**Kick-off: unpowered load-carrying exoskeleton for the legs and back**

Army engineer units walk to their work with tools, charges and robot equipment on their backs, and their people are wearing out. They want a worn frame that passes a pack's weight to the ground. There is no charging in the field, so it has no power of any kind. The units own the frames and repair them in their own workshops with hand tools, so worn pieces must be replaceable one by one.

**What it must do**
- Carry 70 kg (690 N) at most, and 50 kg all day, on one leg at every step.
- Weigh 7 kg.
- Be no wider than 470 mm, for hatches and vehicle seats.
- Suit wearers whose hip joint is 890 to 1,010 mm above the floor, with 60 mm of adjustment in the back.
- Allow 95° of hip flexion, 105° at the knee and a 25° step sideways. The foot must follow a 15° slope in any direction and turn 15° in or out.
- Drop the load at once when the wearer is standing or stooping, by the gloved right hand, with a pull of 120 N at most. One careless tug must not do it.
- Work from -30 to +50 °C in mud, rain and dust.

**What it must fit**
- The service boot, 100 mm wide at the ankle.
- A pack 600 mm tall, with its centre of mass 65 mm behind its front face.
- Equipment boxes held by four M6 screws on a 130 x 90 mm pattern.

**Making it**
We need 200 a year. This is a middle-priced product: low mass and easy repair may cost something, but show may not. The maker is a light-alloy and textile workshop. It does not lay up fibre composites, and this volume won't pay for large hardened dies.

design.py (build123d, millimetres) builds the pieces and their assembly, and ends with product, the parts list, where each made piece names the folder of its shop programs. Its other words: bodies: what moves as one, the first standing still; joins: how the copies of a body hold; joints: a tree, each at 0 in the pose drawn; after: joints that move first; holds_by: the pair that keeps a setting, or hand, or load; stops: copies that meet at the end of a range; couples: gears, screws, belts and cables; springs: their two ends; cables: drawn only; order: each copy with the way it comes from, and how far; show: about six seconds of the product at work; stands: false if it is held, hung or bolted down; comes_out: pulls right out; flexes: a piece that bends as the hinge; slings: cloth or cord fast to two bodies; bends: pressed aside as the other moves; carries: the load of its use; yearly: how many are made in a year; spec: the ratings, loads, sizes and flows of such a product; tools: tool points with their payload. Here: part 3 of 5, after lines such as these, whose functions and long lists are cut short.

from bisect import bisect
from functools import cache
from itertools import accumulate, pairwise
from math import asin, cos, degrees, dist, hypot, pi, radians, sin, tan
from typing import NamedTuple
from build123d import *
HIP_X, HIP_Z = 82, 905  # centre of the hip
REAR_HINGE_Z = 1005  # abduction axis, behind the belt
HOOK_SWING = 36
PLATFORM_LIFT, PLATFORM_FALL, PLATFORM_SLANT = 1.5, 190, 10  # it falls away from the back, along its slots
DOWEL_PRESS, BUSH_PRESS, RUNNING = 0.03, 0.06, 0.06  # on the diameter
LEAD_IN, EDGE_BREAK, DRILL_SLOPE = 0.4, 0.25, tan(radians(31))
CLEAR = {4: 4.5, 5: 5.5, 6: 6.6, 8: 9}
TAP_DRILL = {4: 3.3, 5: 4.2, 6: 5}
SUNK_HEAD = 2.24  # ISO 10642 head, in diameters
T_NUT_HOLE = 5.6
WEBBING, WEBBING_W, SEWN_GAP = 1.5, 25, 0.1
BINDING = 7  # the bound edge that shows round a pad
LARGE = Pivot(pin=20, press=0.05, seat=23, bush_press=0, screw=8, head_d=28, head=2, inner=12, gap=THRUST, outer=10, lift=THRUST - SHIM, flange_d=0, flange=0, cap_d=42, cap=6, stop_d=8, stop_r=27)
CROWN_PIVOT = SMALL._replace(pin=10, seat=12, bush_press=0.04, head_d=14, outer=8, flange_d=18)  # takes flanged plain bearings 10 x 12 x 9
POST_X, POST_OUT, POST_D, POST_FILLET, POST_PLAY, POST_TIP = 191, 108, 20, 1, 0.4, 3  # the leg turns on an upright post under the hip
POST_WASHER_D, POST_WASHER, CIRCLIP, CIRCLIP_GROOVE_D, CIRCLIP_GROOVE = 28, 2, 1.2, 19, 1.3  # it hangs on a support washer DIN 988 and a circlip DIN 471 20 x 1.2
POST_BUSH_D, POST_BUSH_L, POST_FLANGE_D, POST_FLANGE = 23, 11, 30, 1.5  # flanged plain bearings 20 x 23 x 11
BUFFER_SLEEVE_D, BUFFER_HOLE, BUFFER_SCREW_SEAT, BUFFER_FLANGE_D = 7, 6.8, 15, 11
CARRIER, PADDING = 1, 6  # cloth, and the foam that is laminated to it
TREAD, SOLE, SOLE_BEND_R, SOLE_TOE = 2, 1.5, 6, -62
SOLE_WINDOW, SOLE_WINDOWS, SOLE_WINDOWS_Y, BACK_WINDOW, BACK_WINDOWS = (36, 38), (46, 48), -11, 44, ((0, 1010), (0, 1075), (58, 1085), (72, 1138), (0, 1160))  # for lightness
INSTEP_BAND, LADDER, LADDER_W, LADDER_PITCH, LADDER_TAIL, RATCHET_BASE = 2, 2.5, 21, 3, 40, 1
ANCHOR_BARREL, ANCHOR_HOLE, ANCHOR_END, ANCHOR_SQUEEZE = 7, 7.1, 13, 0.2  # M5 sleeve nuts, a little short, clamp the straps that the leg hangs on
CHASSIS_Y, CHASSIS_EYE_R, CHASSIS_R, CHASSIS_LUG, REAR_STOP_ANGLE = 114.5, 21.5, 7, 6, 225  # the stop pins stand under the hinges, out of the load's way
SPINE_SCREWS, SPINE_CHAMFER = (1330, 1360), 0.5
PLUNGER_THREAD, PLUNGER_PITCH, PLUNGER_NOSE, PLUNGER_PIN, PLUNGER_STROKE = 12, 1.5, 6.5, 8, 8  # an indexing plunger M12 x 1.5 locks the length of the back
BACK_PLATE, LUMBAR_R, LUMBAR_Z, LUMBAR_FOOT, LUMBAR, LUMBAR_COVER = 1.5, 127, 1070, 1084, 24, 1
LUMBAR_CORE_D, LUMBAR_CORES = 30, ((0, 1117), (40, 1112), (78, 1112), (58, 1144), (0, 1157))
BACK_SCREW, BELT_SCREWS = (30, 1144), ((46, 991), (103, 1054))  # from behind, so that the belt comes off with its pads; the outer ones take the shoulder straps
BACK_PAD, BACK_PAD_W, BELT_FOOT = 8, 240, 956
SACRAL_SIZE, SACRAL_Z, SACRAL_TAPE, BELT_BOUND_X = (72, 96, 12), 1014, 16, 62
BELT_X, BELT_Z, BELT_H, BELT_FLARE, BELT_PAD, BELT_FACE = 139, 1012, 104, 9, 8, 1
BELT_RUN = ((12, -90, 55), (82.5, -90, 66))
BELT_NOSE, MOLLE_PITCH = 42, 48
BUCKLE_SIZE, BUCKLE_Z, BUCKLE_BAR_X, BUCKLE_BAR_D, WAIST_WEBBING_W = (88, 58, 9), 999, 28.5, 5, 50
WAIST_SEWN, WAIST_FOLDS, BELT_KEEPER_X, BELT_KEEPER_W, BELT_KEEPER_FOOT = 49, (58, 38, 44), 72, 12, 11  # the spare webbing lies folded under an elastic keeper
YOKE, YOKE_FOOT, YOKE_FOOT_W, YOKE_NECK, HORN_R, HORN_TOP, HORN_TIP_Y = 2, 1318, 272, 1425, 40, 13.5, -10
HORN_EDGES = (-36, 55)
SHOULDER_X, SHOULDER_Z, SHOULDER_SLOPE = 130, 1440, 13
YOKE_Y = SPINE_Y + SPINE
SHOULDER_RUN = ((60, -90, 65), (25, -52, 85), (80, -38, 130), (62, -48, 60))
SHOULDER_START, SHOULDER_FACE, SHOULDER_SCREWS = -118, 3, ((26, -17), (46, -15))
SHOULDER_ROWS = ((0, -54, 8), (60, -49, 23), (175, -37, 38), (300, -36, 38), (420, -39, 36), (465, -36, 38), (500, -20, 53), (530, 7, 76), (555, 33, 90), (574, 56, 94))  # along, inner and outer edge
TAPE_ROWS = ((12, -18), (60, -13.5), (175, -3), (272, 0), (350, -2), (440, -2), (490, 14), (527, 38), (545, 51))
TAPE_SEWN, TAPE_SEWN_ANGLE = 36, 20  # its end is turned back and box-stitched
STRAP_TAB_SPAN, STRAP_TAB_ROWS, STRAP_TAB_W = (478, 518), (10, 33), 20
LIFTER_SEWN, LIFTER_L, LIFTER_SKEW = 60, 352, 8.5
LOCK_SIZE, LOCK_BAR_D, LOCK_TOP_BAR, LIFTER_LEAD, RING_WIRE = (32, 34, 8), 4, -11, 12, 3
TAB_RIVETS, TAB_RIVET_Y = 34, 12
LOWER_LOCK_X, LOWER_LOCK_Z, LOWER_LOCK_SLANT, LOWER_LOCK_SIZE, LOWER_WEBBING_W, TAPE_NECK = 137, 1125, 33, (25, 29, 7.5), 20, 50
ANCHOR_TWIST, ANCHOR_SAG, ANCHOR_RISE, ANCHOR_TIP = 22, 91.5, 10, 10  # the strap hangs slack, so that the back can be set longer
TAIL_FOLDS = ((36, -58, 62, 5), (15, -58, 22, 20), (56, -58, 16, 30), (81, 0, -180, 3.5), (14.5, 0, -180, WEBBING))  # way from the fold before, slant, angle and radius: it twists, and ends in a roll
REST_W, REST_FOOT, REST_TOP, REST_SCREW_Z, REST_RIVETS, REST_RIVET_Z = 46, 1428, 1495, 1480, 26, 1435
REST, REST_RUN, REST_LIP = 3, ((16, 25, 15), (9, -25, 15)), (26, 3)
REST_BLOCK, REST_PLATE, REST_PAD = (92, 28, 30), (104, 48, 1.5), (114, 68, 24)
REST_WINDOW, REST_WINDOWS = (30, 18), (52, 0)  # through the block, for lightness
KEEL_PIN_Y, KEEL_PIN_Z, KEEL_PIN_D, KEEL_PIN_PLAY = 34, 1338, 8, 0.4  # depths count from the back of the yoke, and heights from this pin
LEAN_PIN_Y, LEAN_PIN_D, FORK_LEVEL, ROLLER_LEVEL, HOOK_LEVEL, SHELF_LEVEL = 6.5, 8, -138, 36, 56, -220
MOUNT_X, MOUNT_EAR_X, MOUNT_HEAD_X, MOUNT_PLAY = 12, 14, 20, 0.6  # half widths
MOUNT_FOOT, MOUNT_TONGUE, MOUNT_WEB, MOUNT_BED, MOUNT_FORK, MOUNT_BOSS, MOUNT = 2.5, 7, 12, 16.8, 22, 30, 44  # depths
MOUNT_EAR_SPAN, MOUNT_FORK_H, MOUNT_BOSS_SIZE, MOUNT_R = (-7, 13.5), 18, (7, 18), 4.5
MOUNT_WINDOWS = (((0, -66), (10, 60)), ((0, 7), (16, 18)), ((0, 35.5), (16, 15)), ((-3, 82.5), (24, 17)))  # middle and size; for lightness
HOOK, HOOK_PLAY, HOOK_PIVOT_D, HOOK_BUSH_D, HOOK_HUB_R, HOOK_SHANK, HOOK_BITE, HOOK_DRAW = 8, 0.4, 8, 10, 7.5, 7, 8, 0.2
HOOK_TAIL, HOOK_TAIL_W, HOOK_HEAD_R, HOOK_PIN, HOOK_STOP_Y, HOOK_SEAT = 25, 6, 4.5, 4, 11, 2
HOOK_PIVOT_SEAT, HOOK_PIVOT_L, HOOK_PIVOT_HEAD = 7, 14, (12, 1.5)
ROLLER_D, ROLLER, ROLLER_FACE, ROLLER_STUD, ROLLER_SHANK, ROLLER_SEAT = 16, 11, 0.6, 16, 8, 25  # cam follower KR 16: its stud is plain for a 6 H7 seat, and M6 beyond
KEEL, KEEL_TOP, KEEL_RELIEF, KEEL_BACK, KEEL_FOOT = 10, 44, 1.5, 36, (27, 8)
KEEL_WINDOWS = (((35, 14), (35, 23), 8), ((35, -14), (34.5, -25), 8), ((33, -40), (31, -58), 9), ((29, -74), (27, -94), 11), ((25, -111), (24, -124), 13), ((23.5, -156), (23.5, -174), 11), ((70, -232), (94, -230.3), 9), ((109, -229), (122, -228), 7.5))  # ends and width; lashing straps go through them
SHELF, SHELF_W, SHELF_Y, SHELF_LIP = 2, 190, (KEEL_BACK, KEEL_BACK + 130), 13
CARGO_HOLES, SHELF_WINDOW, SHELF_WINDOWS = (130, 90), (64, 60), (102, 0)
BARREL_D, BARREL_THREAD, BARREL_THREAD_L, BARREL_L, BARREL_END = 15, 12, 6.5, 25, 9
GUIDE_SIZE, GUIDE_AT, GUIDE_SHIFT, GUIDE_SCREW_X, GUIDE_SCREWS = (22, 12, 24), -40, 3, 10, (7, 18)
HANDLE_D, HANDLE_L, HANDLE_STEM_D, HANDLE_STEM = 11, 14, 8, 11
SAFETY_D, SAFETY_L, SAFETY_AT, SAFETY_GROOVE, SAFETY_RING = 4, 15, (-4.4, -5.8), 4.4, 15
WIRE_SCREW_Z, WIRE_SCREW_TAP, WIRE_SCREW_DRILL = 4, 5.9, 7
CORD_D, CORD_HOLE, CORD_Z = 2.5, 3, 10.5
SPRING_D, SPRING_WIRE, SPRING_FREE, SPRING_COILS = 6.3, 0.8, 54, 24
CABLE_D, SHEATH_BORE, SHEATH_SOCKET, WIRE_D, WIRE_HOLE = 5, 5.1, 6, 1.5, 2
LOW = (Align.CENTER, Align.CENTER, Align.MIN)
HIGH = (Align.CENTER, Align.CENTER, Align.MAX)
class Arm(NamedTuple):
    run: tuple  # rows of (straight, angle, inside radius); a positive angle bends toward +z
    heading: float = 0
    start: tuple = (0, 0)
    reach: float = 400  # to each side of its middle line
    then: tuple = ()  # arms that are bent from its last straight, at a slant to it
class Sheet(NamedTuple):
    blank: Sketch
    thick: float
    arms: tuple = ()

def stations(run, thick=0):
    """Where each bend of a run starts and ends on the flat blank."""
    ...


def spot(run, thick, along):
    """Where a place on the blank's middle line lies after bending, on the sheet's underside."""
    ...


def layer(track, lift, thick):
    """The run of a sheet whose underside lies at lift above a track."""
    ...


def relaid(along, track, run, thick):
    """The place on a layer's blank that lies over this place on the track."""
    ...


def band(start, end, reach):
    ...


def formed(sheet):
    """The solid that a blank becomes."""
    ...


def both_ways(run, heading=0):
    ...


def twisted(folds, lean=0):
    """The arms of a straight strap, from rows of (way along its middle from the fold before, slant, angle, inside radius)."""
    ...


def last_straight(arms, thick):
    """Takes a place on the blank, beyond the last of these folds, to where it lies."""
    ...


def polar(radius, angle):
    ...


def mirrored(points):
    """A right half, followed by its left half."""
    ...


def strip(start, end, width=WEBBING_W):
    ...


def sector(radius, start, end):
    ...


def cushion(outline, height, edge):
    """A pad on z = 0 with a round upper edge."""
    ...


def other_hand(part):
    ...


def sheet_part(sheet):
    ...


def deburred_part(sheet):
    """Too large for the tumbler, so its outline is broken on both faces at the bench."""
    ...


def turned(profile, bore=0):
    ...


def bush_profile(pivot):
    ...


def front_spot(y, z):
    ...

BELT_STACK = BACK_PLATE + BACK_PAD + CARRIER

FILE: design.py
def back_plate_sheet():
    with BuildSketch() as blank:
        with Locations((0, LUMBAR_Z)):
            Circle(LUMBAR_R)
            Rectangle(2 * LUMBAR_R, LUMBAR_R, align=(Align.CENTER, Align.MIN), mode=Mode.INTERSECT)
        with Locations((0, BELT_FOOT + 3)):
            RectangleRounded(BACK_PAD_W - 10, LUMBAR_Z - BELT_FOOT + 20, 20, align=(Align.CENTER, Align.MIN))
        with Locations(mirrored([(HIP_X, REAR_HINGE_Z)])):
            Circle(LARGE.head_d / 2 + 1, mode=Mode.SUBTRACT)
        with Locations(mirrored(BACK_WINDOWS)):  # they let the pads breathe
            Circle(BACK_WINDOW / 2, mode=Mode.SUBTRACT)
        with Locations(mirrored([BACK_SCREW, *BELT_SCREWS])):
            Circle(T_NUT_HOLE / 2, mode=Mode.SUBTRACT)
    return Sheet(Pos(0, -LUMBAR_Z) * blank.sketch, BACK_PLATE)


def make_back_plate():
    return sheet_part(back_plate_sheet())


def lumbar_body(skin=0):
    with BuildSketch() as outline:
        Circle(LUMBAR_R - BINDING + skin)
        with Locations((0, LUMBAR_FOOT - LUMBAR_Z - skin)):
            Rectangle(2 * LUMBAR_R, LUMBAR_R, align=(Align.CENTER, Align.MIN), mode=Mode.INTERSECT)
        fillet(outline.vertices(), 18 + skin)
    return cushion(outline.sketch, LUMBAR + skin, 16 + skin)


def lumbar_cores():
    """Blind hollows in the foam's back"""
    with BuildPart() as cores:
        with Locations([(x, z - LUMBAR_Z) for x, z in mirrored(LUMBAR_CORES)]):
            Cone(LUMBAR_CORE_D / 2, LUMBAR_CORE_D / 2 - 2, LUMBAR - 8, align=LOW)
    return cores.part


def make_lumbar_foam():
    with BuildPart() as foam:
        add(lumbar_body())
        add(lumbar_cores(), mode=Mode.SUBTRACT)
    return foam.part


def make_lumbar_cover():
    with BuildPart() as cover:
        add(lumbar_body(LUMBAR_COVER))
        add(lumbar_body(), mode=Mode.SUBTRACT)
    return cover.part

def belt_back_outline():
    with BuildSketch() as outline:
        with BuildLine():
            hem = ThreePointArc((-BACK_PAD_W / 2, 14), (0, 0), (BACK_PAD_W / 2, 14))
            Polyline(hem @ 1, (BACK_PAD_W / 2, LUMBAR_FOOT - BELT_FOOT - 4), (-BACK_PAD_W / 2, LUMBAR_FOOT - BELT_FOOT - 4), hem @ 0)
        make_face()
        fillet(outline.vertices(), 8)
    return outline.sketch


def belt_layer(outline, thick):
    with BuildSketch() as blank:
        add(outline)
        with Locations(mirrored([(x, z - BELT_FOOT) for x, z in BELT_SCREWS])):
            Circle(T_NUT_HOLE / 2 + 0.1, mode=Mode.SUBTRACT)
    return Sheet(blank.sketch, thick)


def back_pad_sheet():
    return belt_layer(belt_back_outline(), BACK_PAD)


def make_back_pad():
    return sheet_part(back_pad_sheet())


def belt_back_sheet():
    return belt_layer(belt_back_outline(), CARRIER)


def make_belt_back():
    return sheet_part(belt_back_sheet())


def belt_binding_sheet():
    """The hems of the belt's back, and the tapes beside the sacral pad, between the roots of the wings."""
    outline = belt_back_outline()
    with BuildSketch() as binding:
        add(outline)
        offset(amount=-BINDING, mode=Mode.SUBTRACT)
        with GridLocations(SACRAL_SIZE[0] + SACRAL_TAPE + 4, 0, 2, 1):
            Rectangle(SACRAL_TAPE, BACK_PAD_W + BELT_H)
        add(outline, mode=Mode.INTERSECT)
        Rectangle(2 * BELT_BOUND_X, BACK_PAD_W + BELT_H, mode=Mode.INTERSECT)
    return belt_layer(binding.sketch, CARRIER)


def make_belt_binding():
    return sheet_part(belt_binding_sheet())


def block_cushion(size, corner, edge):
    with BuildSketch() as outline:
        RectangleRounded(*size[:2], corner)
    return cushion(outline.sketch, size[2], edge)


def make_sacral_pad():
    return block_cushion(SACRAL_SIZE, 10, 7)


def belt_sheet(lift, thick, inset):
    run = layer(BELT_RUN, lift, thick)
    tip, half = stations(run, thick)[-1] + BELT_NOSE - inset, BELT_H / 2 - inset
    with BuildSketch() as blank:
        with Locations((inset, 0)):
            Rectangle(tip - inset, 2 * half, align=(Align.MIN, Align.CENTER))
        fillet(blank.vertices().group_by(Axis.X)[-1], BELT_NOSE - inset - 1)
    return Sheet(blank.sketch, thick, (Arm(run),))


def belt_wing_sheet():
    return belt_sheet(-BELT_FACE - BELT_PAD, BELT_PAD, 0)


def belt_face_sheet():
    return belt_sheet(-BELT_FACE, BELT_FACE, BINDING)


def make_belt_wing():
    return sheet_part(belt_wing_sheet())


def make_belt_face():
    return sheet_part(belt_face_sheet())


MOLLE_RUN = ((BELT_RUN[1][0], -80, BELT_RUN[1][2]),)


def belt_webbing_sheet():
    return Sheet(strip(0, stations(MOLLE_RUN, WEBBING)[-1] + 2), WEBBING, (Arm(MOLLE_RUN),))


def make_belt_webbing():
    return sheet_part(belt_webbing_sheet())


def looped(bar_d, *onward):
    """The run of webbing that turns back round a buckle's bar at the origin, and goes on above itself."""
    return ((0, 180, bar_d / 2), *onward)


WAIST_RUN = looped(BUCKLE_BAR_D, (WAIST_FOLDS[0], -180, WEBBING), (WAIST_FOLDS[1], 180, WEBBING))


def waist_strap_sheet():
    """Sewn to the belt; its spare length lets the belt out to a girth of 1,000 mm."""
    return Sheet(strip(-stations(WAIST_RUN, WEBBING)[-1] - WAIST_FOLDS[2], WAIST_SEWN, WAIST_WEBBING_W), WEBBING, (Arm(WAIST_RUN, 180),))


BELT_KEEPER_LIFT, BELT_KEEPER_RUN = BUCKLE_BAR_D + 8 * WEBBING, ((WAIST_WEBBING_W / 2, -90, WEBBING), (BUCKLE_BAR_D + 5 * WEBBING, 90, WEBBING))


def belt_keeper_sheet():
    half = stations(BELT_KEEPER_RUN, WEBBING)[-1] + BELT_KEEPER_FOOT
    return Sheet(strip(-half, half, BELT_KEEPER_W), WEBBING, both_ways(BELT_KEEPER_RUN))


def make_belt_keeper():
    return sheet_part(belt_keeper_sheet())


def make_waist_strap():
    return sheet_part(waist_strap_sheet())


# ================================================================ shoulders
HORN_RUN = ((0, 90, HORN_R),)
HORN_ROOT = Pos(SHOULDER_X, SHOULDER_Z - YOKE_FOOT) * Rot(0, 0, 90 - SHOULDER_SLOPE) * Pos(HORN_TOP - YOKE - HORN_R, 0)  # on the blank
LIFTER_V = -1  # middle of the load lifter, across the shoulder strap


def yoke_sheet():
    def on_horn(along, across):
        return tuple((HORN_ROOT * Pos(along, -across)).position)[:2]

    bent, (inner, outer) = stations(HORN_RUN, YOKE)[-1], HORN_EDGES
    tip = bent + YOKE_Y - HORN_R - HORN_TIP_Y
    with BuildSketch() as blank:
        with BuildLine():
            neck = Spline((0, YOKE_NECK - YOKE_FOOT), on_horn(0, inner - 38), on_horn(16, inner - 13), on_horn(bent, inner), tangents=((1, 0), polar(1, 90 - SHOULDER_SLOPE)))
            FilletPolyline(neck @ 1, on_horn(tip, inner), on_horn(tip, outer), on_horn(bent + 20, outer - 2), radius=3)
            FilletPolyline(on_horn(bent + 20, outer - 2), (YOKE_FOOT_W / 2, 0), (0, 0), radius=20)
            mirror(about=Plane.YZ)
        make_face()
        with Locations([(0, z - YOKE_FOOT) for z in SPINE_SCREWS]):
            Circle(CLEAR[6] / 2, mode=Mode.SUBTRACT)
        with Locations(mirrored([on_horn(SHOULDER_START + up - HORN_TOP + YOKE + HORN_R, across) for up, across in SHOULDER_SCREWS])):
            Circle(CLEAR[4] / 2, mode=Mode.SUBTRACT)
        with Locations(mirrored([on_horn(tip - TAB_RIVET_Y + HORN_TIP_Y, LIFTER_V + side * TAB_RIVETS / 2) for side in (-1, 1)])):
            Circle(RIVET_HOLE / 2, mode=Mode.SUBTRACT)
        with Locations([(-x, y) for x, y in (on_horn(tip - along, GUIDE_AT + GUIDE_SCREW_X) for along in GUIDE_SCREWS)]):
            Circle(CLEAR[4] / 2, mode=Mode.SUBTRACT)
    x, y = on_horn(0, 0)
    return Sheet(blank.sketch, YOKE, (Arm(HORN_RUN, 90 - SHOULDER_SLOPE, (x, y), 85), Arm(HORN_RUN, 90 + SHOULDER_SLOPE, (-x, y), 85)))


RIVET_HOLE = 4.2


def make_shoulder_yoke():
    return deburred_part(yoke_sheet())


def shoulder_sheet(lift, thick, inset, hole=0):
    """One layer of a shoulder strap: x runs from the back over the shoulder, and y outward."""
    run, last = layer(SHOULDER_RUN, lift, thick), len(SHOULDER_ROWS) - 1
    along = [relaid(s + inset * ((k == 0) - (k == last)), SHOULDER_RUN, run, thick) for k, (s, _, _) in enumerate(SHOULDER_ROWS)]
    with BuildSketch() as blank:
        with BuildLine():
            inner = Spline([(s, row[1] + inset) for s, row in zip(along, SHOULDER_ROWS)])
            outer = Spline([(s, row[2] - inset) for s, row in zip(along, SHOULDER_ROWS)])
            Line(inner @ 0, outer @ 0)
            Line(inner @ 1, outer @ 1)
        make_face()
        fillet(blank.vertices().group_by(Axis.X)[0], 24 - inset)
        fillet(blank.vertices().group_by(Axis.X)[-1], 12 - inset)
        if hole:
            with Locations(SHOULDER_SCREWS):
                Circle(hole / 2, mode=Mode.SUBTRACT)
    return Sheet(blank.sketch, thick, (Arm(run),))


def shoulder_face_sheet():
    return shoulder_sheet(-SHOULDER_FACE, SHOULDER_FACE, BINDING, T_NUT_HOLE)


def shoulder_carrier_sheet():
    return shoulder_sheet(-SHOULDER_FACE - CARRIER, CARRIER, 0, T_NUT_HOLE)


def shoulder_padding_sheet():
    return shoulder_sheet(-SHOULDER_FACE - CARRIER - PADDING, PADDING, BINDING - 3)


COLLARBONE = stations(SHOULDER_RUN)[3]  # along the strap
TAPE_RUN = (*SHOULDER_RUN, (6, -SHOULDER_RUN[-1][1], 8))  # its end hangs plumb, and carries the lower ladder lock


def shoulder_tape_sheet():
    """It takes the strap's pull all the way from the yoke's screws to the lower lock, turns round its top bar, and is sewn back on itself."""
    (_, _, pad_r), (flat, angle, radius) = TAPE_RUN[-2:]
    plumb, turn, gap = stations(TAPE_RUN, WEBBING)[-1], stations(looped(LOCK_BAR_D), WEBBING)[-1], LOCK_BAR_D - SEWN_GAP
    bar = ((STRAP * spot(TAPE_RUN, WEBBING, plumb)).inverse() * LOWER_LOCK * Pos(LOCK_TOP_BAR, 0)).position
    heading = SHOULDER_SLOPE + LOWER_LOCK_SLANT
    loop, headings = Pos(plumb + bar.X, bar.Y) * Rot(0, 0, heading), (polar(1, 5), polar(1, heading))
    middle = Spline([*((relaid(s, TAPE_RUN, TAPE_RUN, WEBBING), v) for s, v in TAPE_ROWS), loop.position], tangents=headings)
    steps = [1 - (1 - k / 40) ** 2 for k in range(41)]
    widths = [WEBBING_W + (LOWER_WEBBING_W - WEBBING_W) * (1 + cos(pi * min(1, (1 - t) * middle.length / TAPE_NECK))) / 2 for t in steps]  # its edges are turned in to pass the lock
    with BuildSketch() as tape:
        with BuildLine():
            edges = [Spline([middle @ t + (middle % t).cross(Vector(0, 0, side)) * width / 2 for t, width in zip(steps, widths)], tangents=headings) for side in (-1, 1)]
            Line(edges[0] @ 0, edges[1] @ 0)
            Line(edges[0] @ 1, edges[1] @ 1)
        make_face()
    with BuildSketch() as blank:
        add(tape.sketch)
        add(loop * strip(0, turn, LOWER_WEBBING_W))
        add((tape.sketch & loop * band(-TAPE_SEWN, 1, 2 * WEBBING_W)).mirror(Plane(loop * Pos(turn / 2, 0) * Rot(0, 90, 0))))
        with Locations(SHOULDER_SCREWS):
            Circle(T_NUT_HOLE / 2, mode=Mode.SUBTRACT)
    back = ((0, -angle, radius - LOCK_BAR_D - WEBBING), (flat - gap / tan(radians(angle)), TAPE_SEWN_ANGLE, pad_r + WEBBING + SEWN_GAP))
    rise = (bar.X + gap / sin(radians(angle))) / cos(radians(heading))
    sewn = Arm(back, heading, (turn + rise, 0), 2 * WEBBING_W)
    return Sheet(blank.sketch, WEBBING, (Arm(TAPE_RUN, then=(Arm(looped(LOCK_BAR_D), heading, (plumb + bar.X, bar.Y), 2 * WEBBING_W, (sewn,)),)),))


@cache
def make_left_shoulder_face():
    return sheet_part(shoulder_face_sheet())


@cache
def make_left_shoulder_carrier():
    return sheet_part(shoulder_carrier_sheet())


@cache
def make_left_shoulder_padding():
    return sheet_part(shoulder_padding_sheet())


@cache
def make_left_shoulder_tape():
    return sheet_part(shoulder_tape_sheet())


def make_right_shoulder_face():
    return other_hand(make_left_shoulder_face())


def make_right_shoulder_carrier():
    return other_hand(make_left_shoulder_carrier())


def make_right_shoulder_padding():
    return other_hand(make_left_shoulder_padding())


def make_right_shoulder_tape():
    return other_hand(make_left_shoulder_tape())


STRAP_TAB_RUN = layer(((stations(SHOULDER_RUN)[-2] - STRAP_TAB_SPAN[0], -22, SHOULDER_RUN[-1][2]),), WEBBING, WEBBING)


def strap_tab_sheet():
    """A short loop on the foot of the shoulder strap, to hang kit from."""
    (first, last), end, half = STRAP_TAB_ROWS, STRAP_TAB_SPAN[1] - STRAP_TAB_SPAN[0], STRAP_TAB_W / 2
    with BuildSketch() as blank:
        Polygon((0, first + half), (8, first - half), (end, last - half), (end - 8, last + half), align=None)
    return Sheet(blank.sketch, WEBBING, (Arm(STRAP_TAB_RUN),))


@cache
def make_left_strap_tab():
    return sheet_part(strap_tab_sheet())


def make_right_strap_tab():
    return other_hand(make_left_strap_tab())


LIFTER_RUN = looped(LOCK_BAR_D, (LIFTER_LEAD + SHOULDER_RUN[2][0], -SHOULDER_RUN[2][1], SHOULDER_RUN[2][2] + 2 * WEBBING + LOCK_BAR_D))


def load_lifter_sheet():
    """Sewn to the shoulder tape, it runs up to its ladder lock at the origin, and its tail hangs down the front."""
    turned_at = stations(LIFTER_RUN, WEBBING)[1]
    half, drift, end, clear = WEBBING_W / 2, (LIFTER_L - 20) * tan(radians(LIFTER_SKEW)), -turned_at - LIFTER_L, -turned_at - 20
    with BuildSketch() as blank:
        Polygon((LIFTER_SEWN, half), (clear, half), (end + 3, drift + half), (end, drift - half), (clear, -half), (LIFTER_SEWN, -half), align=None)
    return Sheet(blank.sketch, WEBBING, (Arm(LIFTER_RUN, 180),))


@cache
def make_left_load_lifter():
    return sheet_part(load_lifter_sheet())


def make_right_load_lifter():
    return other_hand(make_left_load_lifter())


SHOULDER_TRACK = Location(Plane((0, YOKE_Y - WEBBING, SHOULDER_START), x_dir=(0, 0, 1), z_dir=(0, 1, 0)))  # in the shoulder's sloping frame
LIFTER_SPOT = SHOULDER_TRACK * spot(SHOULDER_RUN, 0, COLLARBONE) * Pos(-LIFTER_LEAD, LIFTER_V, WEBBING)
TAB_SLOPE, TAB_R, TAB_LEVEL = -SHOULDER_RUN[1][1], 4, HORN_TOP - YOKE - 2 * WEBBING - SEWN_GAP
TAB_LEG = (TAB_LEVEL - LIFTER_SPOT.position.Z) / sin(radians(TAB_SLOPE))  # from the corner to the lock's bar
TAB_CORNER = TAB_R * tan(radians(TAB_SLOPE / 2))
TAB_FLAT, TAB_DROP = TAB_RIVET_Y - LIFTER_SPOT.position.Y - TAB_LEG * cos(radians(TAB_SLOPE)) - TAB_CORNER, TAB_LEG - TAB_CORNER + LOCK_TOP_BAR
TAB_SHIFT = (LOCK_BAR_D - SEWN_GAP) / sin(radians(TAB_SLOPE))  # the upper layer bends so much further forward
LOCK_TAB_RUN = ((TAB_FLAT, -TAB_SLOPE, TAB_R), (TAB_DROP, 180, LOCK_BAR_D / 2), (TAB_DROP - TAB_SHIFT * cos(radians(TAB_SLOPE)), TAB_SLOPE, TAB_R + WEBBING + SEWN_GAP))


def lock_tab_sheet():
    """A loop round the top bar of the upper ladder lock; both its ends are riveted under the yoke's tip."""
    marks, wide, narrow = stations(LOCK_TAB_RUN, WEBBING), TAB_RIVETS / 2 + 8, WEBBING_W / 2
    rivets = marks[-1] + TAB_SHIFT + TAB_FLAT
    edge = [(-10, wide), (marks[1] + 1, wide), (marks[2] - 5, narrow), (marks[3] + 5, narrow), (marks[4] - 1, wide), (rivets + 10, wide)]
    with BuildSketch() as blank:
        Polygon(*((x, -y) for x, y in edge), *reversed(edge), align=None)
        with Locations((rivets / 2, 0)):
            with GridLocations(rivets, TAB_RIVETS, 2, 2):
                Circle(RIVET_HOLE / 2, mode=Mode.SUBTRACT)
    return Sheet(blank.sketch, WEBBING, (Arm(LOCK_TAB_RUN),))


def make_lock_tab():
    return sheet_part(lock_tab_sheet())


LOWER_LOCK_Y = (SHOULDER_TRACK * spot(TAPE_RUN, WEBBING, stations(TAPE_RUN, WEBBING)[-1])).position.Y - WEBBING
BACK_PAD_Y = CHASSIS_Y - BELT_STACK


def anchor_arms(back):
    """It twists edge-on, hangs down beside the belt, folds, runs this far back, and turns in behind the belt's wing."""
    fold = (ANCHOR_RISE - LOWER_LOCK_SLANT - 90) / 2
    return twisted(((ANCHOR_TWIST, 90 - LOWER_LOCK_SLANT, -90, 2), (ANCHOR_SAG, fold, -180, WEBBING), (back, ANCHOR_RISE, 90, 2)))


def anchor_strap_sheet():
    """Screwed to the chassis, it runs through the lower ladder lock at the origin; its tail twists as it hangs, and is rolled up at its tip."""
    screw = HANDED["anchor strap"].inverse() * front_spot(BACK_PAD_Y, BELT_SCREWS[1][1]) * Pos(BELT_SCREWS[1][0], 0)
    arms = anchor_arms((last_straight(anchor_arms(0), WEBBING).position.Z - screw.position.Z) / cos(radians(ANCHOR_RISE)))
    hole = (last_straight(arms, WEBBING).inverse() * screw).position
    tail = stations(((sum(fold[0] for fold in TAIL_FOLDS), *TAIL_FOLDS[-1][2:]),), WEBBING)[-1] + 1
    with BuildSketch() as blank:
        add(strip(-tail, hole.X + ANCHOR_TIP, LOWER_WEBBING_W))
        fillet(blank.vertices().group_by(Axis.X)[-1], 6)
        with Locations((hole.X, hole.Y)):
            Circle(T_NUT_HOLE / 2, mode=Mode.SUBTRACT)
    return Sheet(blank.sketch, WEBBING, (*arms, Arm(looped(LOCK_BAR_D), 180, then=twisted(TAIL_FOLDS))))


@cache
def make_left_anchor_strap():
    return sheet_part(anchor_strap_sheet())


def make_right_anchor_strap():
    return other_hand(make_left_anchor_strap())


CHEST_END, CHEST_SLIDER_X, CHEST_BUCKLE_X, CHEST_RING_X = 82, -29, 19, 68
CHEST_BUCKLE, CHEST_BAR_D, CHEST_RETURNS, CHEST_CLOSE = (62, 31, 8), 3, (62, 28), 30
CHEST_BAR_X, CHEST_LAYERS = (CHEST_BUCKLE[0] - CHEST_BAR_D) / 2 - 1, 2 * WEBBING + SEWN_GAP
CHEST_DROP = CHEST_BAR_D / 2 * (1 + cos(radians(CHEST_CLOSE))) - 2 * WEBBING * (1 - cos(radians(CHEST_CLOSE))) - SEWN_GAP
CHEST_RUN = ((0, 180 + CHEST_CLOSE, CHEST_BAR_D / 2), (CHEST_DROP / sin(radians(CHEST_CLOSE)), -CHEST_CLOSE, WEBBING))


def chest_strap_sheet(side, back):
    """It turns round a bar of the buckle at the origin, and lies back on itself."""
    return Sheet(strip(side * CHEST_BUCKLE_X + CHEST_BAR_X - CHEST_END, stations(CHEST_RUN, WEBBING)[-1] + back), WEBBING, (Arm(CHEST_RUN),))


def long_chest_strap_sheet():
    return chest_strap_sheet(-1, CHEST_RETURNS[0])  # its end is set in the slider


def short_chest_strap_sheet():
    return chest_strap_sheet(1, CHEST_RETURNS[1])  # its end is sewn down


def make_long_chest_strap():
    return sheet_part(long_chest_strap_sheet())


def make_short_chest_strap():
    return sheet_part(short_chest_strap_sheet())


REST_BENT = stations(REST_RUN, REST)[-1]
REST_SCREW = REST_BENT + REST_SCREW_Z - REST_FOOT - spot(REST_RUN, REST, REST_BENT).position.X
REST_SCREW_D = 5


def rest_bracket_sheet():
    """x is up."""
    top = REST_SCREW + REST_TOP - REST_SCREW_Z
    with BuildSketch() as blank:
        Polygon((0, -REST_W / 2 - 5), (REST_BENT + 2, -REST_W / 2), (top, -REST_W / 2), (top, REST_W / 2), (REST_BENT + 2, REST_W / 2), (0, REST_W / 2 + 5), align=None)
        fillet(blank.vertices().group_by(Axis.X)[-1], 3)
        with Locations((top, 0)):
            RectangleRounded(2 * REST_LIP[1], REST_LIP[0], 1.5)
        with Locations((REST_RIVET_Z - REST_FOOT, 0)):
            with GridLocations(0, REST_RIVETS, 1, 2):
                Circle(CLEAR[4] / 2, mode=Mode.SUBTRACT)
        with Locations((REST_SCREW, 0)):
            Circle(CLEAR[REST_SCREW_D] / 2, mode=Mode.SUBTRACT)
    return Sheet(blank.sketch, REST, (Arm(REST_RUN),))


def make_rest_bracket():
    return sheet_part(rest_bracket_sheet())


def rest_sheet(size, corner, hole):
    with BuildSketch() as blank:
        RectangleRounded(*size[:2], corner)
        Circle(hole / 2, mode=Mode.SUBTRACT)
    return Sheet(blank.sketch, size[2])


CLINCH = {5: (6.4, 8.7, 2), 6: (8.7, 11, 4)}  # shank, body, height


def rest_block_sheet():
    """So thick that the pad stands proud of the mast's top, and a stiff pack leans on foam."""
    solid = rest_sheet(REST_BLOCK, 9, CLEAR[REST_SCREW_D])
    with BuildSketch() as windows:
        with GridLocations(*REST_WINDOWS, 2, 1):
            RectangleRounded(*REST_WINDOW, 5)
    return Sheet(solid.blank - windows.sketch, REST_BLOCK[2])


def rest_plate_sheet():
    return rest_sheet(REST_PLATE, 10, CLINCH[REST_SCREW_D][0])


def make_rest_block():
    return sheet_part(rest_block_sheet())


def make_rest_plate():
    return sheet_part(rest_plate_sheet())


def rest_pad_hollow():
    with BuildPart() as hollow:
        with Locations((0, REST_SCREW_Z - REST_PAD_Z)):
            Cone(6.5, 6, 7, align=LOW)  # over the nut and the screw's end
    return hollow.part


def make_rest_pad():
    """The top of the pack leans on it."""
    with BuildPart() as pad:
        add(block_cushion(REST_PAD, 16, 7))
        add(rest_pad_hollow(), mode=Mode.SUBTRACT)
    return pad.part


REST_PAD_Z = REST_SCREW_Z + 5

# ================================================================ cargo platform and release
# The platform hangs by its roller on a hook. A pin in its keel leans back in two slots that open downward, and lower down the keel leans on a pin in a fork.
# Once the hook lets go, the cargo's own weight draws it down and off, whether the wearer stands or stoops.
MOUNT_TAPPED = [*((0, z - KEEL_PIN_Z, 6) for z in SPINE_SCREWS), *((x, z - KEEL_PIN_Z, 4) for x, z in mirrored([(REST_RIVETS / 2, REST_RIVET_Z)]))]
MOUNT_END, MOUNT_PAD_TOP, MOUNT_TOP = FORK_LEVEL - MOUNT_FORK_H / 2, YOKE_FOOT - KEEL_PIN_Z - 1, REST_RIVET_Z - KEEL_PIN_Z + 7
HOOK_Y, TAIL_END = MOUNT_BED + HOOK_PLAY, Vector(polar(HOOK_TAIL, 90 + HOOK_SWING / 2))
RELEASE_TRAVEL, WIRE_LEVEL, WIRE_Y = -2 * TAIL_END.X, HOOK_LEVEL + TAIL_END.Y, HOOK_Y + HOOK / 2
BOSS_SPAN = (WIRE_LEVEL - MOUNT_BOSS_SIZE[1] / 2, WIRE_LEVEL + MOUNT_BOSS_SIZE[1] / 2)
HOOK_STOP_X = (HOOK_TAIL_W / 2 + HOOK_PIN / 2 + HOOK_STOP_Y * sin(radians(HOOK_SWING / 2))) / cos(radians(HOOK_SWING / 2))
HOOK_PIVOT_SPOT, HOOK_PIN_SPOTS = Pos(0, HOOK_LEVEL, MOUNT_BED), [Pos(side * HOOK_STOP_X, HOOK_LEVEL + HOOK_STOP_Y, MOUNT_BED) for side in (-1, 1)]
LEAN_PIN_SPOT, BARREL_SPOT = (Pos(x, y, z) * Rot(0, 90, 0) for x, y, z in ((MOUNT_X, FORK_LEVEL, LEAN_PIN_Y), (MOUNT_HEAD_X, WIRE_LEVEL, WIRE_Y)))
DROP = Vector(polar(1, 180 - PLATFORM_SLANT))  # in the mount's side view
KEEL_SLOT = [Vector(0, KEEL_PIN_Y) + DROP * along for along in (KEEL_PIN_PLAY / 2 - PLATFORM_LIFT, 20)]
ROLLER_WAY = (MOUNT_PAD_TOP - 12, ROLLER_LEVEL + PLATFORM_LIFT)
FORK_WAY = (MOUNT_END - 8, FORK_LEVEL + 40)
MOUNT_FLANKS = (  # from, to, half width
    (MOUNT_END - 8, MOUNT_PAD_TOP, MOUNT_X), (MOUNT_PAD_TOP, MOUNT_EAR_SPAN[1] + MOUNT_R, MOUNT_EAR_X), (MOUNT_EAR_SPAN[1] + MOUNT_R, HOOK_LEVEL + 4, MOUNT_X), (HOOK_LEVEL + 4, BOSS_SPAN[0], MOUNT_EAR_X),
)


def mount_profile():
    """Its side view: x is up from the keel's pin, and y rearward. The ramp over the fork throws a falling platform clear."""
    (mouth, ear), (low, high), fork = MOUNT_EAR_SPAN, BOSS_SPAN, FORK_LEVEL + MOUNT_FORK_H / 2
    inside = [(MOUNT_PAD_TOP, 0), (high, MOUNT_TONGUE), (low, MOUNT_BED), (ear, MOUNT_BED), (MOUNT_PAD_TOP - 3, MOUNT_FOOT), (fork + MOUNT_FORK - MOUNT_FOOT, MOUNT_FOOT)]
    with BuildSketch() as profile:
        Polygon(
            (MOUNT_END, -YOKE), (MOUNT_PAD_TOP - MOUNT_R, -YOKE), inside[0], (MOUNT_TOP, 0), (MOUNT_TOP, MOUNT_TONGUE), inside[1], (high, MOUNT_BOSS), (low, MOUNT_BOSS), *inside[2:4],
            (ear, MOUNT), (mouth, MOUNT), (mouth, KEEL_PIN_Y - 1), *inside[4:], (fork, MOUNT_FORK), (MOUNT_END, MOUNT_FORK), align=None,
        )
        fillet([profile.vertices().sort_by_distance(corner)[0] for corner in inside], MOUNT_R)
        fillet([v for v in profile.vertices() if v.X > 0 and v.Y == MOUNT or v.X == MOUNT_END and v.Y > 0], 4)
    return profile.sketch


def mount_head_room():
    """Clears the head down to the tongue, beside the barrel's boss."""
    with BuildSketch() as room:
        with Locations((MOUNT_HEAD_X - MOUNT_BOSS_SIZE[0], BOSS_SPAN[0])):
            RectangleRounded(2 * MOUNT_HEAD_X + 4, MOUNT_BOSS_SIZE[1] + 12, MOUNT_R, align=(Align.MAX, Align.MIN))
    return room.sketch


def mount_windows():
    return [Pos(middle) * RectangleRounded(*size, MOUNT_R) for middle, size in MOUNT_WINDOWS]


def make_cargo_mount():
    """y is up and z rearward; the barrel of the release stands out toward +x."""
    windows = mount_windows()
    with BuildPart() as mount:
        with BuildSketch(Plane.YZ):
            add(mount_profile())
            SlotCenterPoint((KEEL_SLOT[0] + KEEL_SLOT[1]) / 2, KEEL_SLOT[0], KEEL_PIN_D + KEEL_PIN_PLAY, mode=Mode.SUBTRACT)
        extrude(amount=MOUNT_HEAD_X, both=True)
        with BuildSketch():
            for low, high, half in MOUNT_FLANKS:
                with Locations((0, low)):
                    Rectangle(2 * half, high - low, align=(Align.CENTER, Align.MIN))
            with Locations((0, BOSS_SPAN[0])):
                Rectangle(2 * MOUNT_HEAD_X, MOUNT_TOP, align=(Align.CENTER, Align.MIN))
        extrude(amount=MOUNT, both=True, mode=Mode.INTERSECT)
        with Locations((MOUNT_HEAD_X - MOUNT_BOSS_SIZE[0], WIRE_LEVEL, MOUNT_BED)):  # room for the hook's tail
            Box(2 * MOUNT_HEAD_X, 2 * MOUNT_BOSS_SIZE[1], MOUNT, align=(Align.MAX, Align.CENTER, Align.MIN), mode=Mode.SUBTRACT)
        extrude(Pos(0, 0, MOUNT_TONGUE) * mount_head_room(), amount=MOUNT, mode=Mode.SUBTRACT)
        with BuildSketch(Plane.XY.offset(MOUNT_WEB)):  # its flanks guide the roller, right under the hook
            SlotCenterPoint((0, sum(ROLLER_WAY) / 2), (0, ROLLER_WAY[1]), ROLLER_D + MOUNT_PLAY)
        extrude(amount=MOUNT, mode=Mode.SUBTRACT)
        with Locations((0, sum(FORK_WAY) / 2, MOUNT_FOOT)):  # fork for the keel
            Box(KEEL + MOUNT_PLAY, FORK_WAY[1] - FORK_WAY[0], MOUNT, align=LOW, mode=Mode.SUBTRACT)
        for window in windows:
            extrude(window, amount=MOUNT, both=True, mode=Mode.SUBTRACT)
        for x, y, d in MOUNT_TAPPED:
            with Locations((x, y)):
                Hole(d / 2)
        for places, d in (([LEAN_PIN_SPOT], LEAN_PIN_D), ([HOOK_PIVOT_SPOT], HOOK_PIVOT_SEAT + DOWEL_PRESS), (HOOK_PIN_SPOTS, HOOK_PIN)):
            with Locations(places):
                Hole((d - DOWEL_PRESS) / 2)
        with Locations(BARREL_SPOT):
            Hole(BARREL_THREAD / 2, MOUNT_BOSS_SIZE[0] + 2)
    return mount.part


CATCH_R, SEAT_D = HOOK_LEVEL - ROLLER_LEVEL + ROLLER_D / 2 + 0.02, SPRING_D + 0.3
HOOK_SEAT_SPOT = Pos(TAIL_END.X + HOOK_HEAD_R, TAIL_END.Y, HOOK / 2) * Rot(0, 90, 0)


def release_hook_outline():
    """The origin is its pivot. The catch reaches right under the roller, and its arc lies off centre, so that the load draws it shut; a ramp under it lets the roller in."""
    inner = -ROLLER_D / 2 - MOUNT_PLAY
    outer, tip = inner - HOOK_SHANK, -CATCH_R - 0.5
    with BuildSketch() as blank:
        Polygon((0, -HOOK_HUB_R), (inner, -13), (inner, 4 - CATCH_R), (HOOK_BITE, 4 - CATCH_R), (HOOK_BITE, tip), (-6, tip - 12), (outer, tip - 5), (outer, -9), (-4, 9), align=None)
        with BuildSketch(mode=Mode.SUBTRACT):
            with Locations((-HOOK_DRAW, 0)):
                Circle(CATCH_R)
            with Locations((inner, -14)):
                Rectangle(CATCH_R, CATCH_R, align=(Align.MIN, Align.MAX), mode=Mode.INTERSECT)
        fillet([v for v in blank.vertices() if v.X < -5.5], 4)
        Circle(HOOK_HUB_R)
        Rectangle(HOOK_TAIL_W, HOOK_TAIL, rotation=HOOK_SWING / 2, align=(Align.CENTER, Align.MIN))
        with Locations(TAIL_END):
            Circle(HOOK_HEAD_R)
        fillet(blank.vertices().filter_by_position(Axis.Y, HOOK_HUB_R / 2, TAIL_END.Y), 3)
    return blank.sketch


def make_release_hook():
    with BuildPart() as hook:
        extrude(release_hook_outline(), amount=HOOK)
        Hole(HOOK_BUSH_D / 2)
        with Locations(HOOK_SEAT_SPOT):  # for the wire, with a seat for the spring
            seat, wire, deep = SEAT_D / 2, WIRE_HOLE / 2, HOOK_SEAT - HOOK_HEAD_R
            add(turned([(seat, 2), (seat, deep), (wire, deep - (seat - wire) * DRILL_SLOPE), (wire, -2 * HOOK_HEAD_R)]), mode=Mode.SUBTRACT)
    return hook.part


def hook_pivot_profile():
    """From the end that is pressed into the mount, as far as its shoulder on z = 0, to the head."""
    seat, journal, neck, (head_d, head) = (HOOK_PIVOT_SEAT + DOWEL_PRESS) / 2, (HOOK_PIVOT_D - RUNNING / 2) / 2, HOOK + 2 * HOOK_PLAY, HOOK_PIVOT_HEAD
    return [(seat - LEAD_IN, -HOOK_PIVOT_L), (seat, LEAD_IN - HOOK_PIVOT_L), (seat, 0), (journal, 0), (journal, neck), (head_d / 2, neck), (head_d / 2, neck + head)]


def make_hook_pivot():
    return turned(hook_pivot_profile())


KEEL_LAND = [(LEAN_PIN_Y + LEAN_PIN_D / 2 / -DROP.X + down * DROP.Y / -DROP.X, FORK_LEVEL - down) for down in (-LEAN_PIN_D / 2, LEAN_PIN_D / 2)]  # it leans on the fork's pin with a face that runs as the slots do
KEEL_FRONT, SHELF_MIDDLE = KEEL_LAND[1][0], sum(SHELF_Y) / 2
ROLLER_HOLE_SPOT, KEEL_PIN_SPOT = Pos(ROLLER_SEAT, ROLLER_LEVEL, KEEL / 2) * Rot(0, -90, 0), Pos(KEEL_PIN_Y, 0, KEEL)
KEEL_KNEE, KEEL_R = (-20, FORK_LEVEL + 12), 12


def platform_keel_sheet():
    """A mast that the pack is lashed to, with a foot under the shelf. x is the depth behind the yoke, and y the height over its pin."""
    seat, relief, end, (root, tip) = ROLLER_LEVEL - 6, ROLLER_SEAT + KEEL_RELIEF, SHELF_Y[1] - SHELF, KEEL_FOOT
    heel = SHELF_LEVEL - root
    with BuildSketch() as mast:
        Polygon(
            (ROLLER_SEAT, KEEL_TOP), (ROLLER_SEAT, seat), (relief, seat - KEEL_RELIEF), (relief, KEEL_KNEE[0]), *KEEL_LAND, (KEEL_FRONT, heel + 58), (KEEL_FRONT + 12, heel), (KEEL_BACK + 20, heel),
            (end, SHELF_LEVEL - tip), (end, SHELF_LEVEL - SHELF), (end - SHELF, SHELF_LEVEL), (KEEL_BACK, SHELF_LEVEL), (KEEL_BACK, KEEL_KNEE[1]), (MOUNT, KEEL_KNEE[0]), (MOUNT, KEEL_TOP), align=None,
        )
        fillet([mast.vertices().sort_by_distance(corner)[0] for corner in ((KEEL_BACK, SHELF_LEVEL), (KEEL_FRONT + 12, heel))], KEEL_R)
        fillet(mast.vertices().group_by(Axis.Y)[-1], 3)
        for start, finish, width in KEEL_WINDOWS:
            SlotCenterPoint((Vector(start) + Vector(finish)) / 2, start, width, mode=Mode.SUBTRACT)
    return Sheet(mast.sketch, KEEL)


def make_platform_keel():
    with BuildPart() as keel:
        add(formed(platform_keel_sheet()))
        with Locations(ROLLER_HOLE_SPOT):
            CounterSinkHole(6 / 2, 6 / 2 + LEAD_IN, depth=MOUNT - ROLLER_SEAT, counter_sink_angle=90)
        with Locations(KEEL_PIN_SPOT):
            Hole((KEEL_PIN_D - DOWEL_PRESS) / 2)
    return keel.part


SHELF_RUNS = [(((SHELF_Y[1] - SHELF_Y[0]) / 2 - outer, angle, outer - SHELF),) for angle, outer in ((90, KEEL_R), (-90, 2 * SHELF))]  # to the front, and to the rear

def cargo_shelf_sheet():
    """Two unbroken lips carry the cargo across to the keel: the front one stands up against the mast, and the rear one hangs over the end of the foot."""
    front, rear = (stations(run, SHELF)[-1] + SHELF_LIP for run in SHELF_RUNS)
    with BuildSketch() as blank:
        with Locations((0, (rear - front) / 2)):
            RectangleRounded(SHELF_W, front + rear, 5)
        with GridLocations(*CARGO_HOLES, 2, 2):
            Circle(CLINCH[6][0] / 2, mode=Mode.SUBTRACT)
        with GridLocations(*SHELF_WINDOWS, 2, 1):  # for lashing straps
            RectangleRounded(*SHELF_WINDOW, 16, mode=Mode.SUBTRACT)
    return Sheet(blank.sketch, SHELF, (Arm(SHELF_RUNS[0], -90), Arm(SHELF_RUNS[1], 90)))


def make_cargo_shelf():
    return sheet_part(cargo_shelf_sheet())


BARREL_PROFILE = [(BARREL_THREAD / 2 - 0.7, -BARREL_THREAD_L), (BARREL_THREAD / 2, 0.7 - BARREL_THREAD_L), (BARREL_THREAD / 2, -1.6), (5.25, -1.6), (5.25, 0), (BARREL_D / 2, 0), (BARREL_D / 2, BARREL_L - 1), (BARREL_D / 2 - 1, BARREL_L)]


def make_release_barrel():
    with BuildPart() as barrel:
        add(turned(BARREL_PROFILE, WIRE_HOLE))
        with Locations((0, 0, BARREL_L - BARREL_END)):
            Cylinder(SEAT_D / 2, 2 * BARREL_L, align=HIGH, mode=Mode.SUBTRACT)
        with Locations((0, 0, BARREL_L)):
            Hole(SHEATH_BORE / 2, SHEATH_SOCKET)
    return barrel.part


SPRING_SEATS = (TAIL_END.X + HOOK_SEAT, MOUNT_HEAD_X + BARREL_L - BARREL_END)  # along the wire, from the middle of the mount
SPRING_L = SPRING_SEATS[1] - SPRING_SEATS[0]


def make_release_spring():
    return turned([(SPRING_D / 2, 0), (SPRING_D / 2, SPRING_L)], SPRING_D - 2 * SPRING_WIRE)


HANDLE_PROFILE = [(HANDLE_STEM_D / 2 - 1, -HANDLE_STEM), (HANDLE_STEM_D / 2, 1 - HANDLE_STEM), (HANDLE_STEM_D / 2, 0), (HANDLE_D / 2, 0), (HANDLE_D / 2, HANDLE_L - 1), (HANDLE_D / 2 - 1, HANDLE_L)]
WIRE_SCREW_SPOT, CORD_SPOT, WIRE_END = Pos(HANDLE_D / 2, 0, WIRE_SCREW_Z) * Rot(0, 90, 0), Pos(0, -HANDLE_D / 2, CORD_Z) * Rot(90, 0, 0), 7.5
GUIDE_BORE, GUIDE_DEPTH, GUIDE_MOUTH = HANDLE_STEM_D + 0.2, HANDLE_STEM + 0.5, HANDLE_STEM_D + 1.5
SAFETY_SPOT, SAFETY_HOLE, SAFETY_NECK = Pos(SAFETY_AT[0], -GUIDE_SIZE[1] / 2, SAFETY_AT[1]) * Rot(90, 0, 0), SAFETY_D + 0.1, -2 * SAFETY_AT[0] - SAFETY_GROOVE


def guide_screw_spots():
    return [Pos(GUIDE_SCREW_X, -GUIDE_SIZE[1] / 2, -depth) * Rot(90, 0, 0) for depth in GUIDE_SCREWS]


def make_handle_guide():
    """Screwed under the tip of the right horn; the cable's sheath ends in it."""
    with BuildPart() as guide:
        with Locations((GUIDE_SHIFT, 0)):
            Box(*GUIDE_SIZE, align=HIGH)
        bore, wire, sheath, socket = GUIDE_BORE / 2, WIRE_HOLE / 2, SHEATH_BORE / 2, SHEATH_SOCKET - GUIDE_SIZE[2]
        passage = [(GUIDE_MOUTH / 2, 0), (bore, bore - GUIDE_MOUTH / 2), (bore, -GUIDE_DEPTH), (wire, -GUIDE_DEPTH - (bore - wire) * DRILL_SLOPE), (wire, socket + (sheath - wire) * DRILL_SLOPE), (sheath, socket), (sheath, -GUIDE_SIZE[2])]
        add(turned(passage), mode=Mode.SUBTRACT)
        with Locations(guide_screw_spots()):
            Hole(4 / 2)
        with Locations(SAFETY_SPOT):
            Hole(SAFETY_HOLE / 2)
    return guide.part


def make_release_handle():
    """Clamped on the wire where it takes up the slack. Its cord loop can't move it until the safety pin is drawn from its groove."""
    with BuildPart() as handle:
        add(turned(HANDLE_PROFILE))
        with Locations((0, 0, SAFETY_AT[1] - SAFETY_GROOVE / 2)):
            add(washer(SAFETY_NECK, HANDLE_D, SAFETY_GROOVE), mode=Mode.SUBTRACT)
        with Locations(Pos(0, 0, -HANDLE_STEM) * Rot(180, 0, 0)):
            Hole(WIRE_HOLE / 2, HANDLE_STEM + WIRE_END)
        with Locations(WIRE_SCREW_SPOT):
            CounterBoreHole(TAP_DRILL[4] / 2, 4 / 2, WIRE_SCREW_TAP, depth=WIRE_SCREW_DRILL)
        with Locations(CORD_SPOT):
            Hole(CORD_HOLE / 2)
    return handle.part


# ================================================================ bought parts
def shank(d, length):
    return [(d / 2 - d / 10, -length), (d / 2, d / 10 - length)]


def socket_screw(profile, key, depth):
    with BuildPart() as screw:
        add(turned(profile))
        with BuildSketch(Plane.XY.offset(profile[-1][1])):
            RegularPolygon(key / 2, 6, major_radius=False)
        extrude(amount=-depth, mode=Mode.SUBTRACT)
    return screw.part


def button_screw(d, length):  # ISO 7380
    r, h, key = {4: (3.8, 2.2, 2.5), 5: (4.75, 2.75, 3), 6: (5.25, 3.3, 4)}[d]
    return socket_screw([*shank(d, length), (d / 2, 0), (r, 0), (r, 0.15 * h), (0.9 * r, 0.4 * h), (0.7 * r, 0.75 * h), (0.47 * r, h)], key, 0.6 * h)


def sunk_screw(d, length):  # ISO 10642
    r = SUNK_HEAD * d / 2
    return socket_screw([*shank(d, length), (d / 2, d / 2 - r), (r, 0)], {5: 3, 8: 5}[d], 0.4 * d)


def cap_screw(d, length):  # ISO 4762, M5
    return socket_screw([*shank(d, length), (d / 2, 0), (4.25, 0), (4.25, d - 0.5), (3.85, d)], 4, 2.5)


def set_screw(d, length):  # ISO 4026
    return socket_screw([*shank(d, length), (d / 2, 0)], d / 2, d / 2)


def pan_screw(d, length):  # ISO 7045
    r, h = {4: (4, 3.1), 5: (4.75, 3.7)}[d]
    with BuildPart() as screw:
        add(turned([*shank(d, length), (d / 2, 0), (r, 0), (r, 0.45 * h), (0.85 * r, 0.8 * h), (0.61 * r, h)]))
        with Locations((0, 0, h)):
            for angle in (0, 90):
                Box(1.1 * d, 0.9, 1.8, rotation=(0, 0, angle), align=HIGH, mode=Mode.SUBTRACT)
    return screw.part


def hex_bolt(length):  # ISO 4017, M6
    with BuildPart() as bolt:
        with BuildSketch():
            RegularPolygon(5, 6, major_radius=False)
        extrude(amount=4)
        add(turned([(6, 0), (6, 3.3), (4.8, 4)]), mode=Mode.INTERSECT)
        add(turned([*shank(6, length), (3, 0)]))
    return bolt.part


def washer(bore, outside, thick):
    return turned([(outside / 2, 0), (outside / 2, thick)], bore)


def dowel(d, length):  # ISO 2338
    return turned([(0.4 * d, 0), (d / 2, d / 10), (d / 2, length - d / 10), (0.4 * d, length)])


def rivet(grip):
    return turned([(1, -grip - 2.4), (2.7, -grip - 1.5), (3.5, -grip), (2, -grip), (2, 0), (3.5, 0), (2.7, 1.5), (1, 2.4)])


def clinch_nut(d):
    neck, body, high = CLINCH[d]
    return turned([(neck / 2, -0.9), (neck / 2, 0), (body / 2, 0), (body / 2, high)], d)


T_NUT, LONG_T_NUT, HARNESS_NUT, WIDE_WASHER, CROWN_WASHER, BOLT_WASHER = 2.5, 4, 5.5, 1, 1.2, 1.6
ANCHOR_NUT, TAB_NUT = (INSTEP_BAND + under - ANCHOR_SQUEEZE for under in (SOLE, LADDER))


def t_nut(barrel, flange=11):
    return turned([(flange / 2, -1), (flange / 2, 0), (2.7, 0), (2.7, barrel)], 4)


def anchor_nut(barrel):
    return turned([(7.5, -CROWN_WASHER), (7.5, 0), (ANCHOR_BARREL / 2, 0), (ANCHOR_BARREL / 2, barrel)], 5)


def buffer_sleeve():
    """Its flange squeezes the rubber by 0.5 mm."""
    return turned([(BUFFER_SLEEVE_D / 2, 0), (BUFFER_SLEEVE_D / 2, BUFFER_SCREW_SEAT - 1), (BUFFER_FLANGE_D / 2, BUFFER_SCREW_SEAT - 1), (BUFFER_FLANGE_D / 2, BUFFER_SCREW_SEAT)], 4.3)


def crown_bush():
    return turned(bush_profile(CROWN_PIVOT), CROWN_PIVOT.pin + 0.02)


def post_bush():
    tight = (POST_BUSH_D + BUSH_PRESS) / 2
    return turned([(POST_FLANGE_D / 2, POST_FLANGE), (POST_FLANGE_D / 2, 0), (tight, 0), (tight, POST_FLANGE - POST_BUSH_L)], POST_D + 0.04) - turned([(POST_D / 2, 0), (POST_D / 2 + POST_FLANGE, POST_FLANGE)])


def circlip():  # DIN 471, 20 x 1.2
    with BuildPart() as clip:
        with BuildSketch():
            with Locations((-0.6, 0)):
                Circle(CIRCLIP_GROOVE_D / 2 + 2)
            add(sector(CIRCLIP_GROOVE_D / 2 + 4, -28, 28))
            Circle(CIRCLIP_GROOVE_D / 2, mode=Mode.SUBTRACT)
            add(sector(POST_D, -7, 7), mode=Mode.SUBTRACT)
            with Locations([polar(CIRCLIP_GROOVE_D / 2 + 2, angle) for angle in (-17, 17)]):
                Circle(1, mode=Mode.SUBTRACT)
        extrude(amount=CIRCLIP)
    return clip.part


def roller_stud():
    """With the roller's inner race; its face is z = 0."""
    return turned([(5.5, -ROLLER - 2 * ROLLER_FACE), (5.5, -ROLLER - ROLLER_FACE), (4, -ROLLER - ROLLER_FACE), (4, -ROLLER_FACE), (5.5, -ROLLER_FACE), (5.5, 0), (3, 0), (3, ROLLER_STUD - 0.6), (2.4, ROLLER_STUD)])


def safety_pin():
    """A ball detent pin, with its pull ring laid back; the ball is left out"""
    with BuildPart() as pin:
        add(turned([*shank(SAFETY_D, SAFETY_L), (SAFETY_D / 2, 0), (3, 0), (3, 4)]))
        with Locations(Pos(0, 0, 2.5) * Rot(-35, 0, 0) * Pos(0, -SAFETY_RING / 2, 0)):
            Torus(SAFETY_RING / 2, 0.7)
    return pin.part


def plunger_body():
    with BuildPart() as body:
        with BuildSketch():
            RegularPolygon(7, 6, major_radius=False)
        extrude(amount=5)
        add(turned([*shank(PLUNGER_THREAD, PLUNGER_NOSE), (PLUNGER_THREAD / 2, 13)]))
        Hole(PLUNGER_PIN / 2 + 0.02)
    return body.part


def plunger_knob():
    """With its pin; the spring inside is left out"""
    return turned([*shank(PLUNGER_PIN, PLUNGER_NOSE + PLUNGER_STROKE), (PLUNGER_PIN / 2, 13), (6.2, 13), (6.2, 6), (9, 6), (9, 12), (12.5, 15), (12.5, 18), (9, 20)])


def spring_pin(d, length):  # ISO 8752; its slit is left out
    return turned([(d / 2 - 0.3, -length), (d / 2, 0.8 - length), (d / 2, -0.8), (d / 2 - 0.3, 0)], 0.6 * d)


def waist_buckle():
    """Side-release buckle for 50 mm webbing; like the other buckles, it stands shut and in one piece"""
    length, width, thick = BUCKLE_SIZE
    with BuildPart() as buckle:
        add(block_cushion(BUCKLE_SIZE, 6, 2))
        with GridLocations(length, 0, 2, 1):  # the strap's tail leaves over the end bar
            with Locations((0, 0, BUCKLE_BAR_D)):
                Box(length - 2 * BUCKLE_BAR_X, WAIST_WEBBING_W + 1, WEBBING, align=LOW, mode=Mode.SUBTRACT)
        with GridLocations(2 * BUCKLE_BAR_X, 0, 2, 1):
            Box(14, WAIST_WEBBING_W + 1, 4 * thick, mode=Mode.SUBTRACT)
            Cylinder(BUCKLE_BAR_D / 2, width - 4, rotation=(90, 0, 0), align=(Align.CENTER, Align.MIN, Align.CENTER))
        extrude(Pos(2, 0, thick - 2.5) * thumb_notch(), amount=thick, mode=Mode.SUBTRACT)  # where the fingers press the catches
        with Locations((-19, 0, thick)):  # the joint of plug and socket
            Box(0.8, 2 * width, 2, mode=Mode.SUBTRACT)
    return buckle.part


def thumb_notch():
    with BuildSketch() as notches:
        with GridLocations(0, BUCKLE_SIZE[1] + 4, 1, 2):
            RectangleRounded(28, 20, 8)
    return notches.sketch


def ladder_lock(size, webbing):
    """The origin is under its middle bar; the tongue points to +x."""
    width, length, thick = size
    with BuildSketch() as outline:
        with Locations((LOCK_TOP_BAR - LOCK_BAR_D, 0)):
            Rectangle(length, width, align=(Align.MIN, Align.CENTER))
        fillet(outline.vertices().group_by(Axis.X)[-1], 0.4 * width)
        fillet(outline.vertices().group_by(Axis.X)[0], 2)
    with BuildPart() as lock:
        add(cushion(outline.sketch, thick, 1.5))
        with Locations((6, 0, 0)):
            Box(length, webbing + 1, 4 * thick, align=(Align.MAX, Align.CENTER, Align.CENTER), mode=Mode.SUBTRACT)
        Box(length, webbing + 1, LOCK_BAR_D + WEBBING, align=(Align.MIN, Align.CENTER, Align.MIN), mode=Mode.SUBTRACT)  # the tongue presses on the tail
        with Locations((0, 0), (LOCK_TOP_BAR, 0)):
            Cylinder(LOCK_BAR_D / 2, width - 3, rotation=(90, 0, 0), align=(Align.CENTER, Align.MIN, Align.CENTER))
    return lock.part


def d_ring():
    with BuildSketch() as outline:
        Rectangle(26, 36)
        fillet(outline.vertices().group_by(Axis.X)[-1], 17)
        fillet(outline.vertices().group_by(Axis.X)[0], 5)
        offset(amount=-4, mode=Mode.SUBTRACT)
    with BuildPart() as ring:
        extrude(outline.sketch, amount=RING_WIRE)
        fillet(ring.edges().filter_by(Axis.Z, reverse=True), 1)
    return ring.part


def strap_slider():
    with BuildPart() as slider:
        add(block_cushion((24, 32, 4), 4, 1.5))
        Box(14, WEBBING_W + 1, 12, mode=Mode.SUBTRACT)
    return slider.part


def chest_buckle():
    with BuildPart() as buckle:
        add(block_cushion(CHEST_BUCKLE, 2.2, 2))
        with GridLocations(2 * CHEST_BAR_X, 0, 2, 1):
            Box(9, WEBBING_W + 1, 20, mode=Mode.SUBTRACT)
            Cylinder(CHEST_BAR_D / 2, WEBBING_W + 3, rotation=(90, 0, 0), align=(Align.CENTER, Align.MIN, Align.CENTER))
        with Locations((0, 0, CHEST_BUCKLE[2])):
            with GridLocations(0, CHEST_BUCKLE[1], 1, 2):
                Cylinder(7, 5, mode=Mode.SUBTRACT)
    return buckle.part
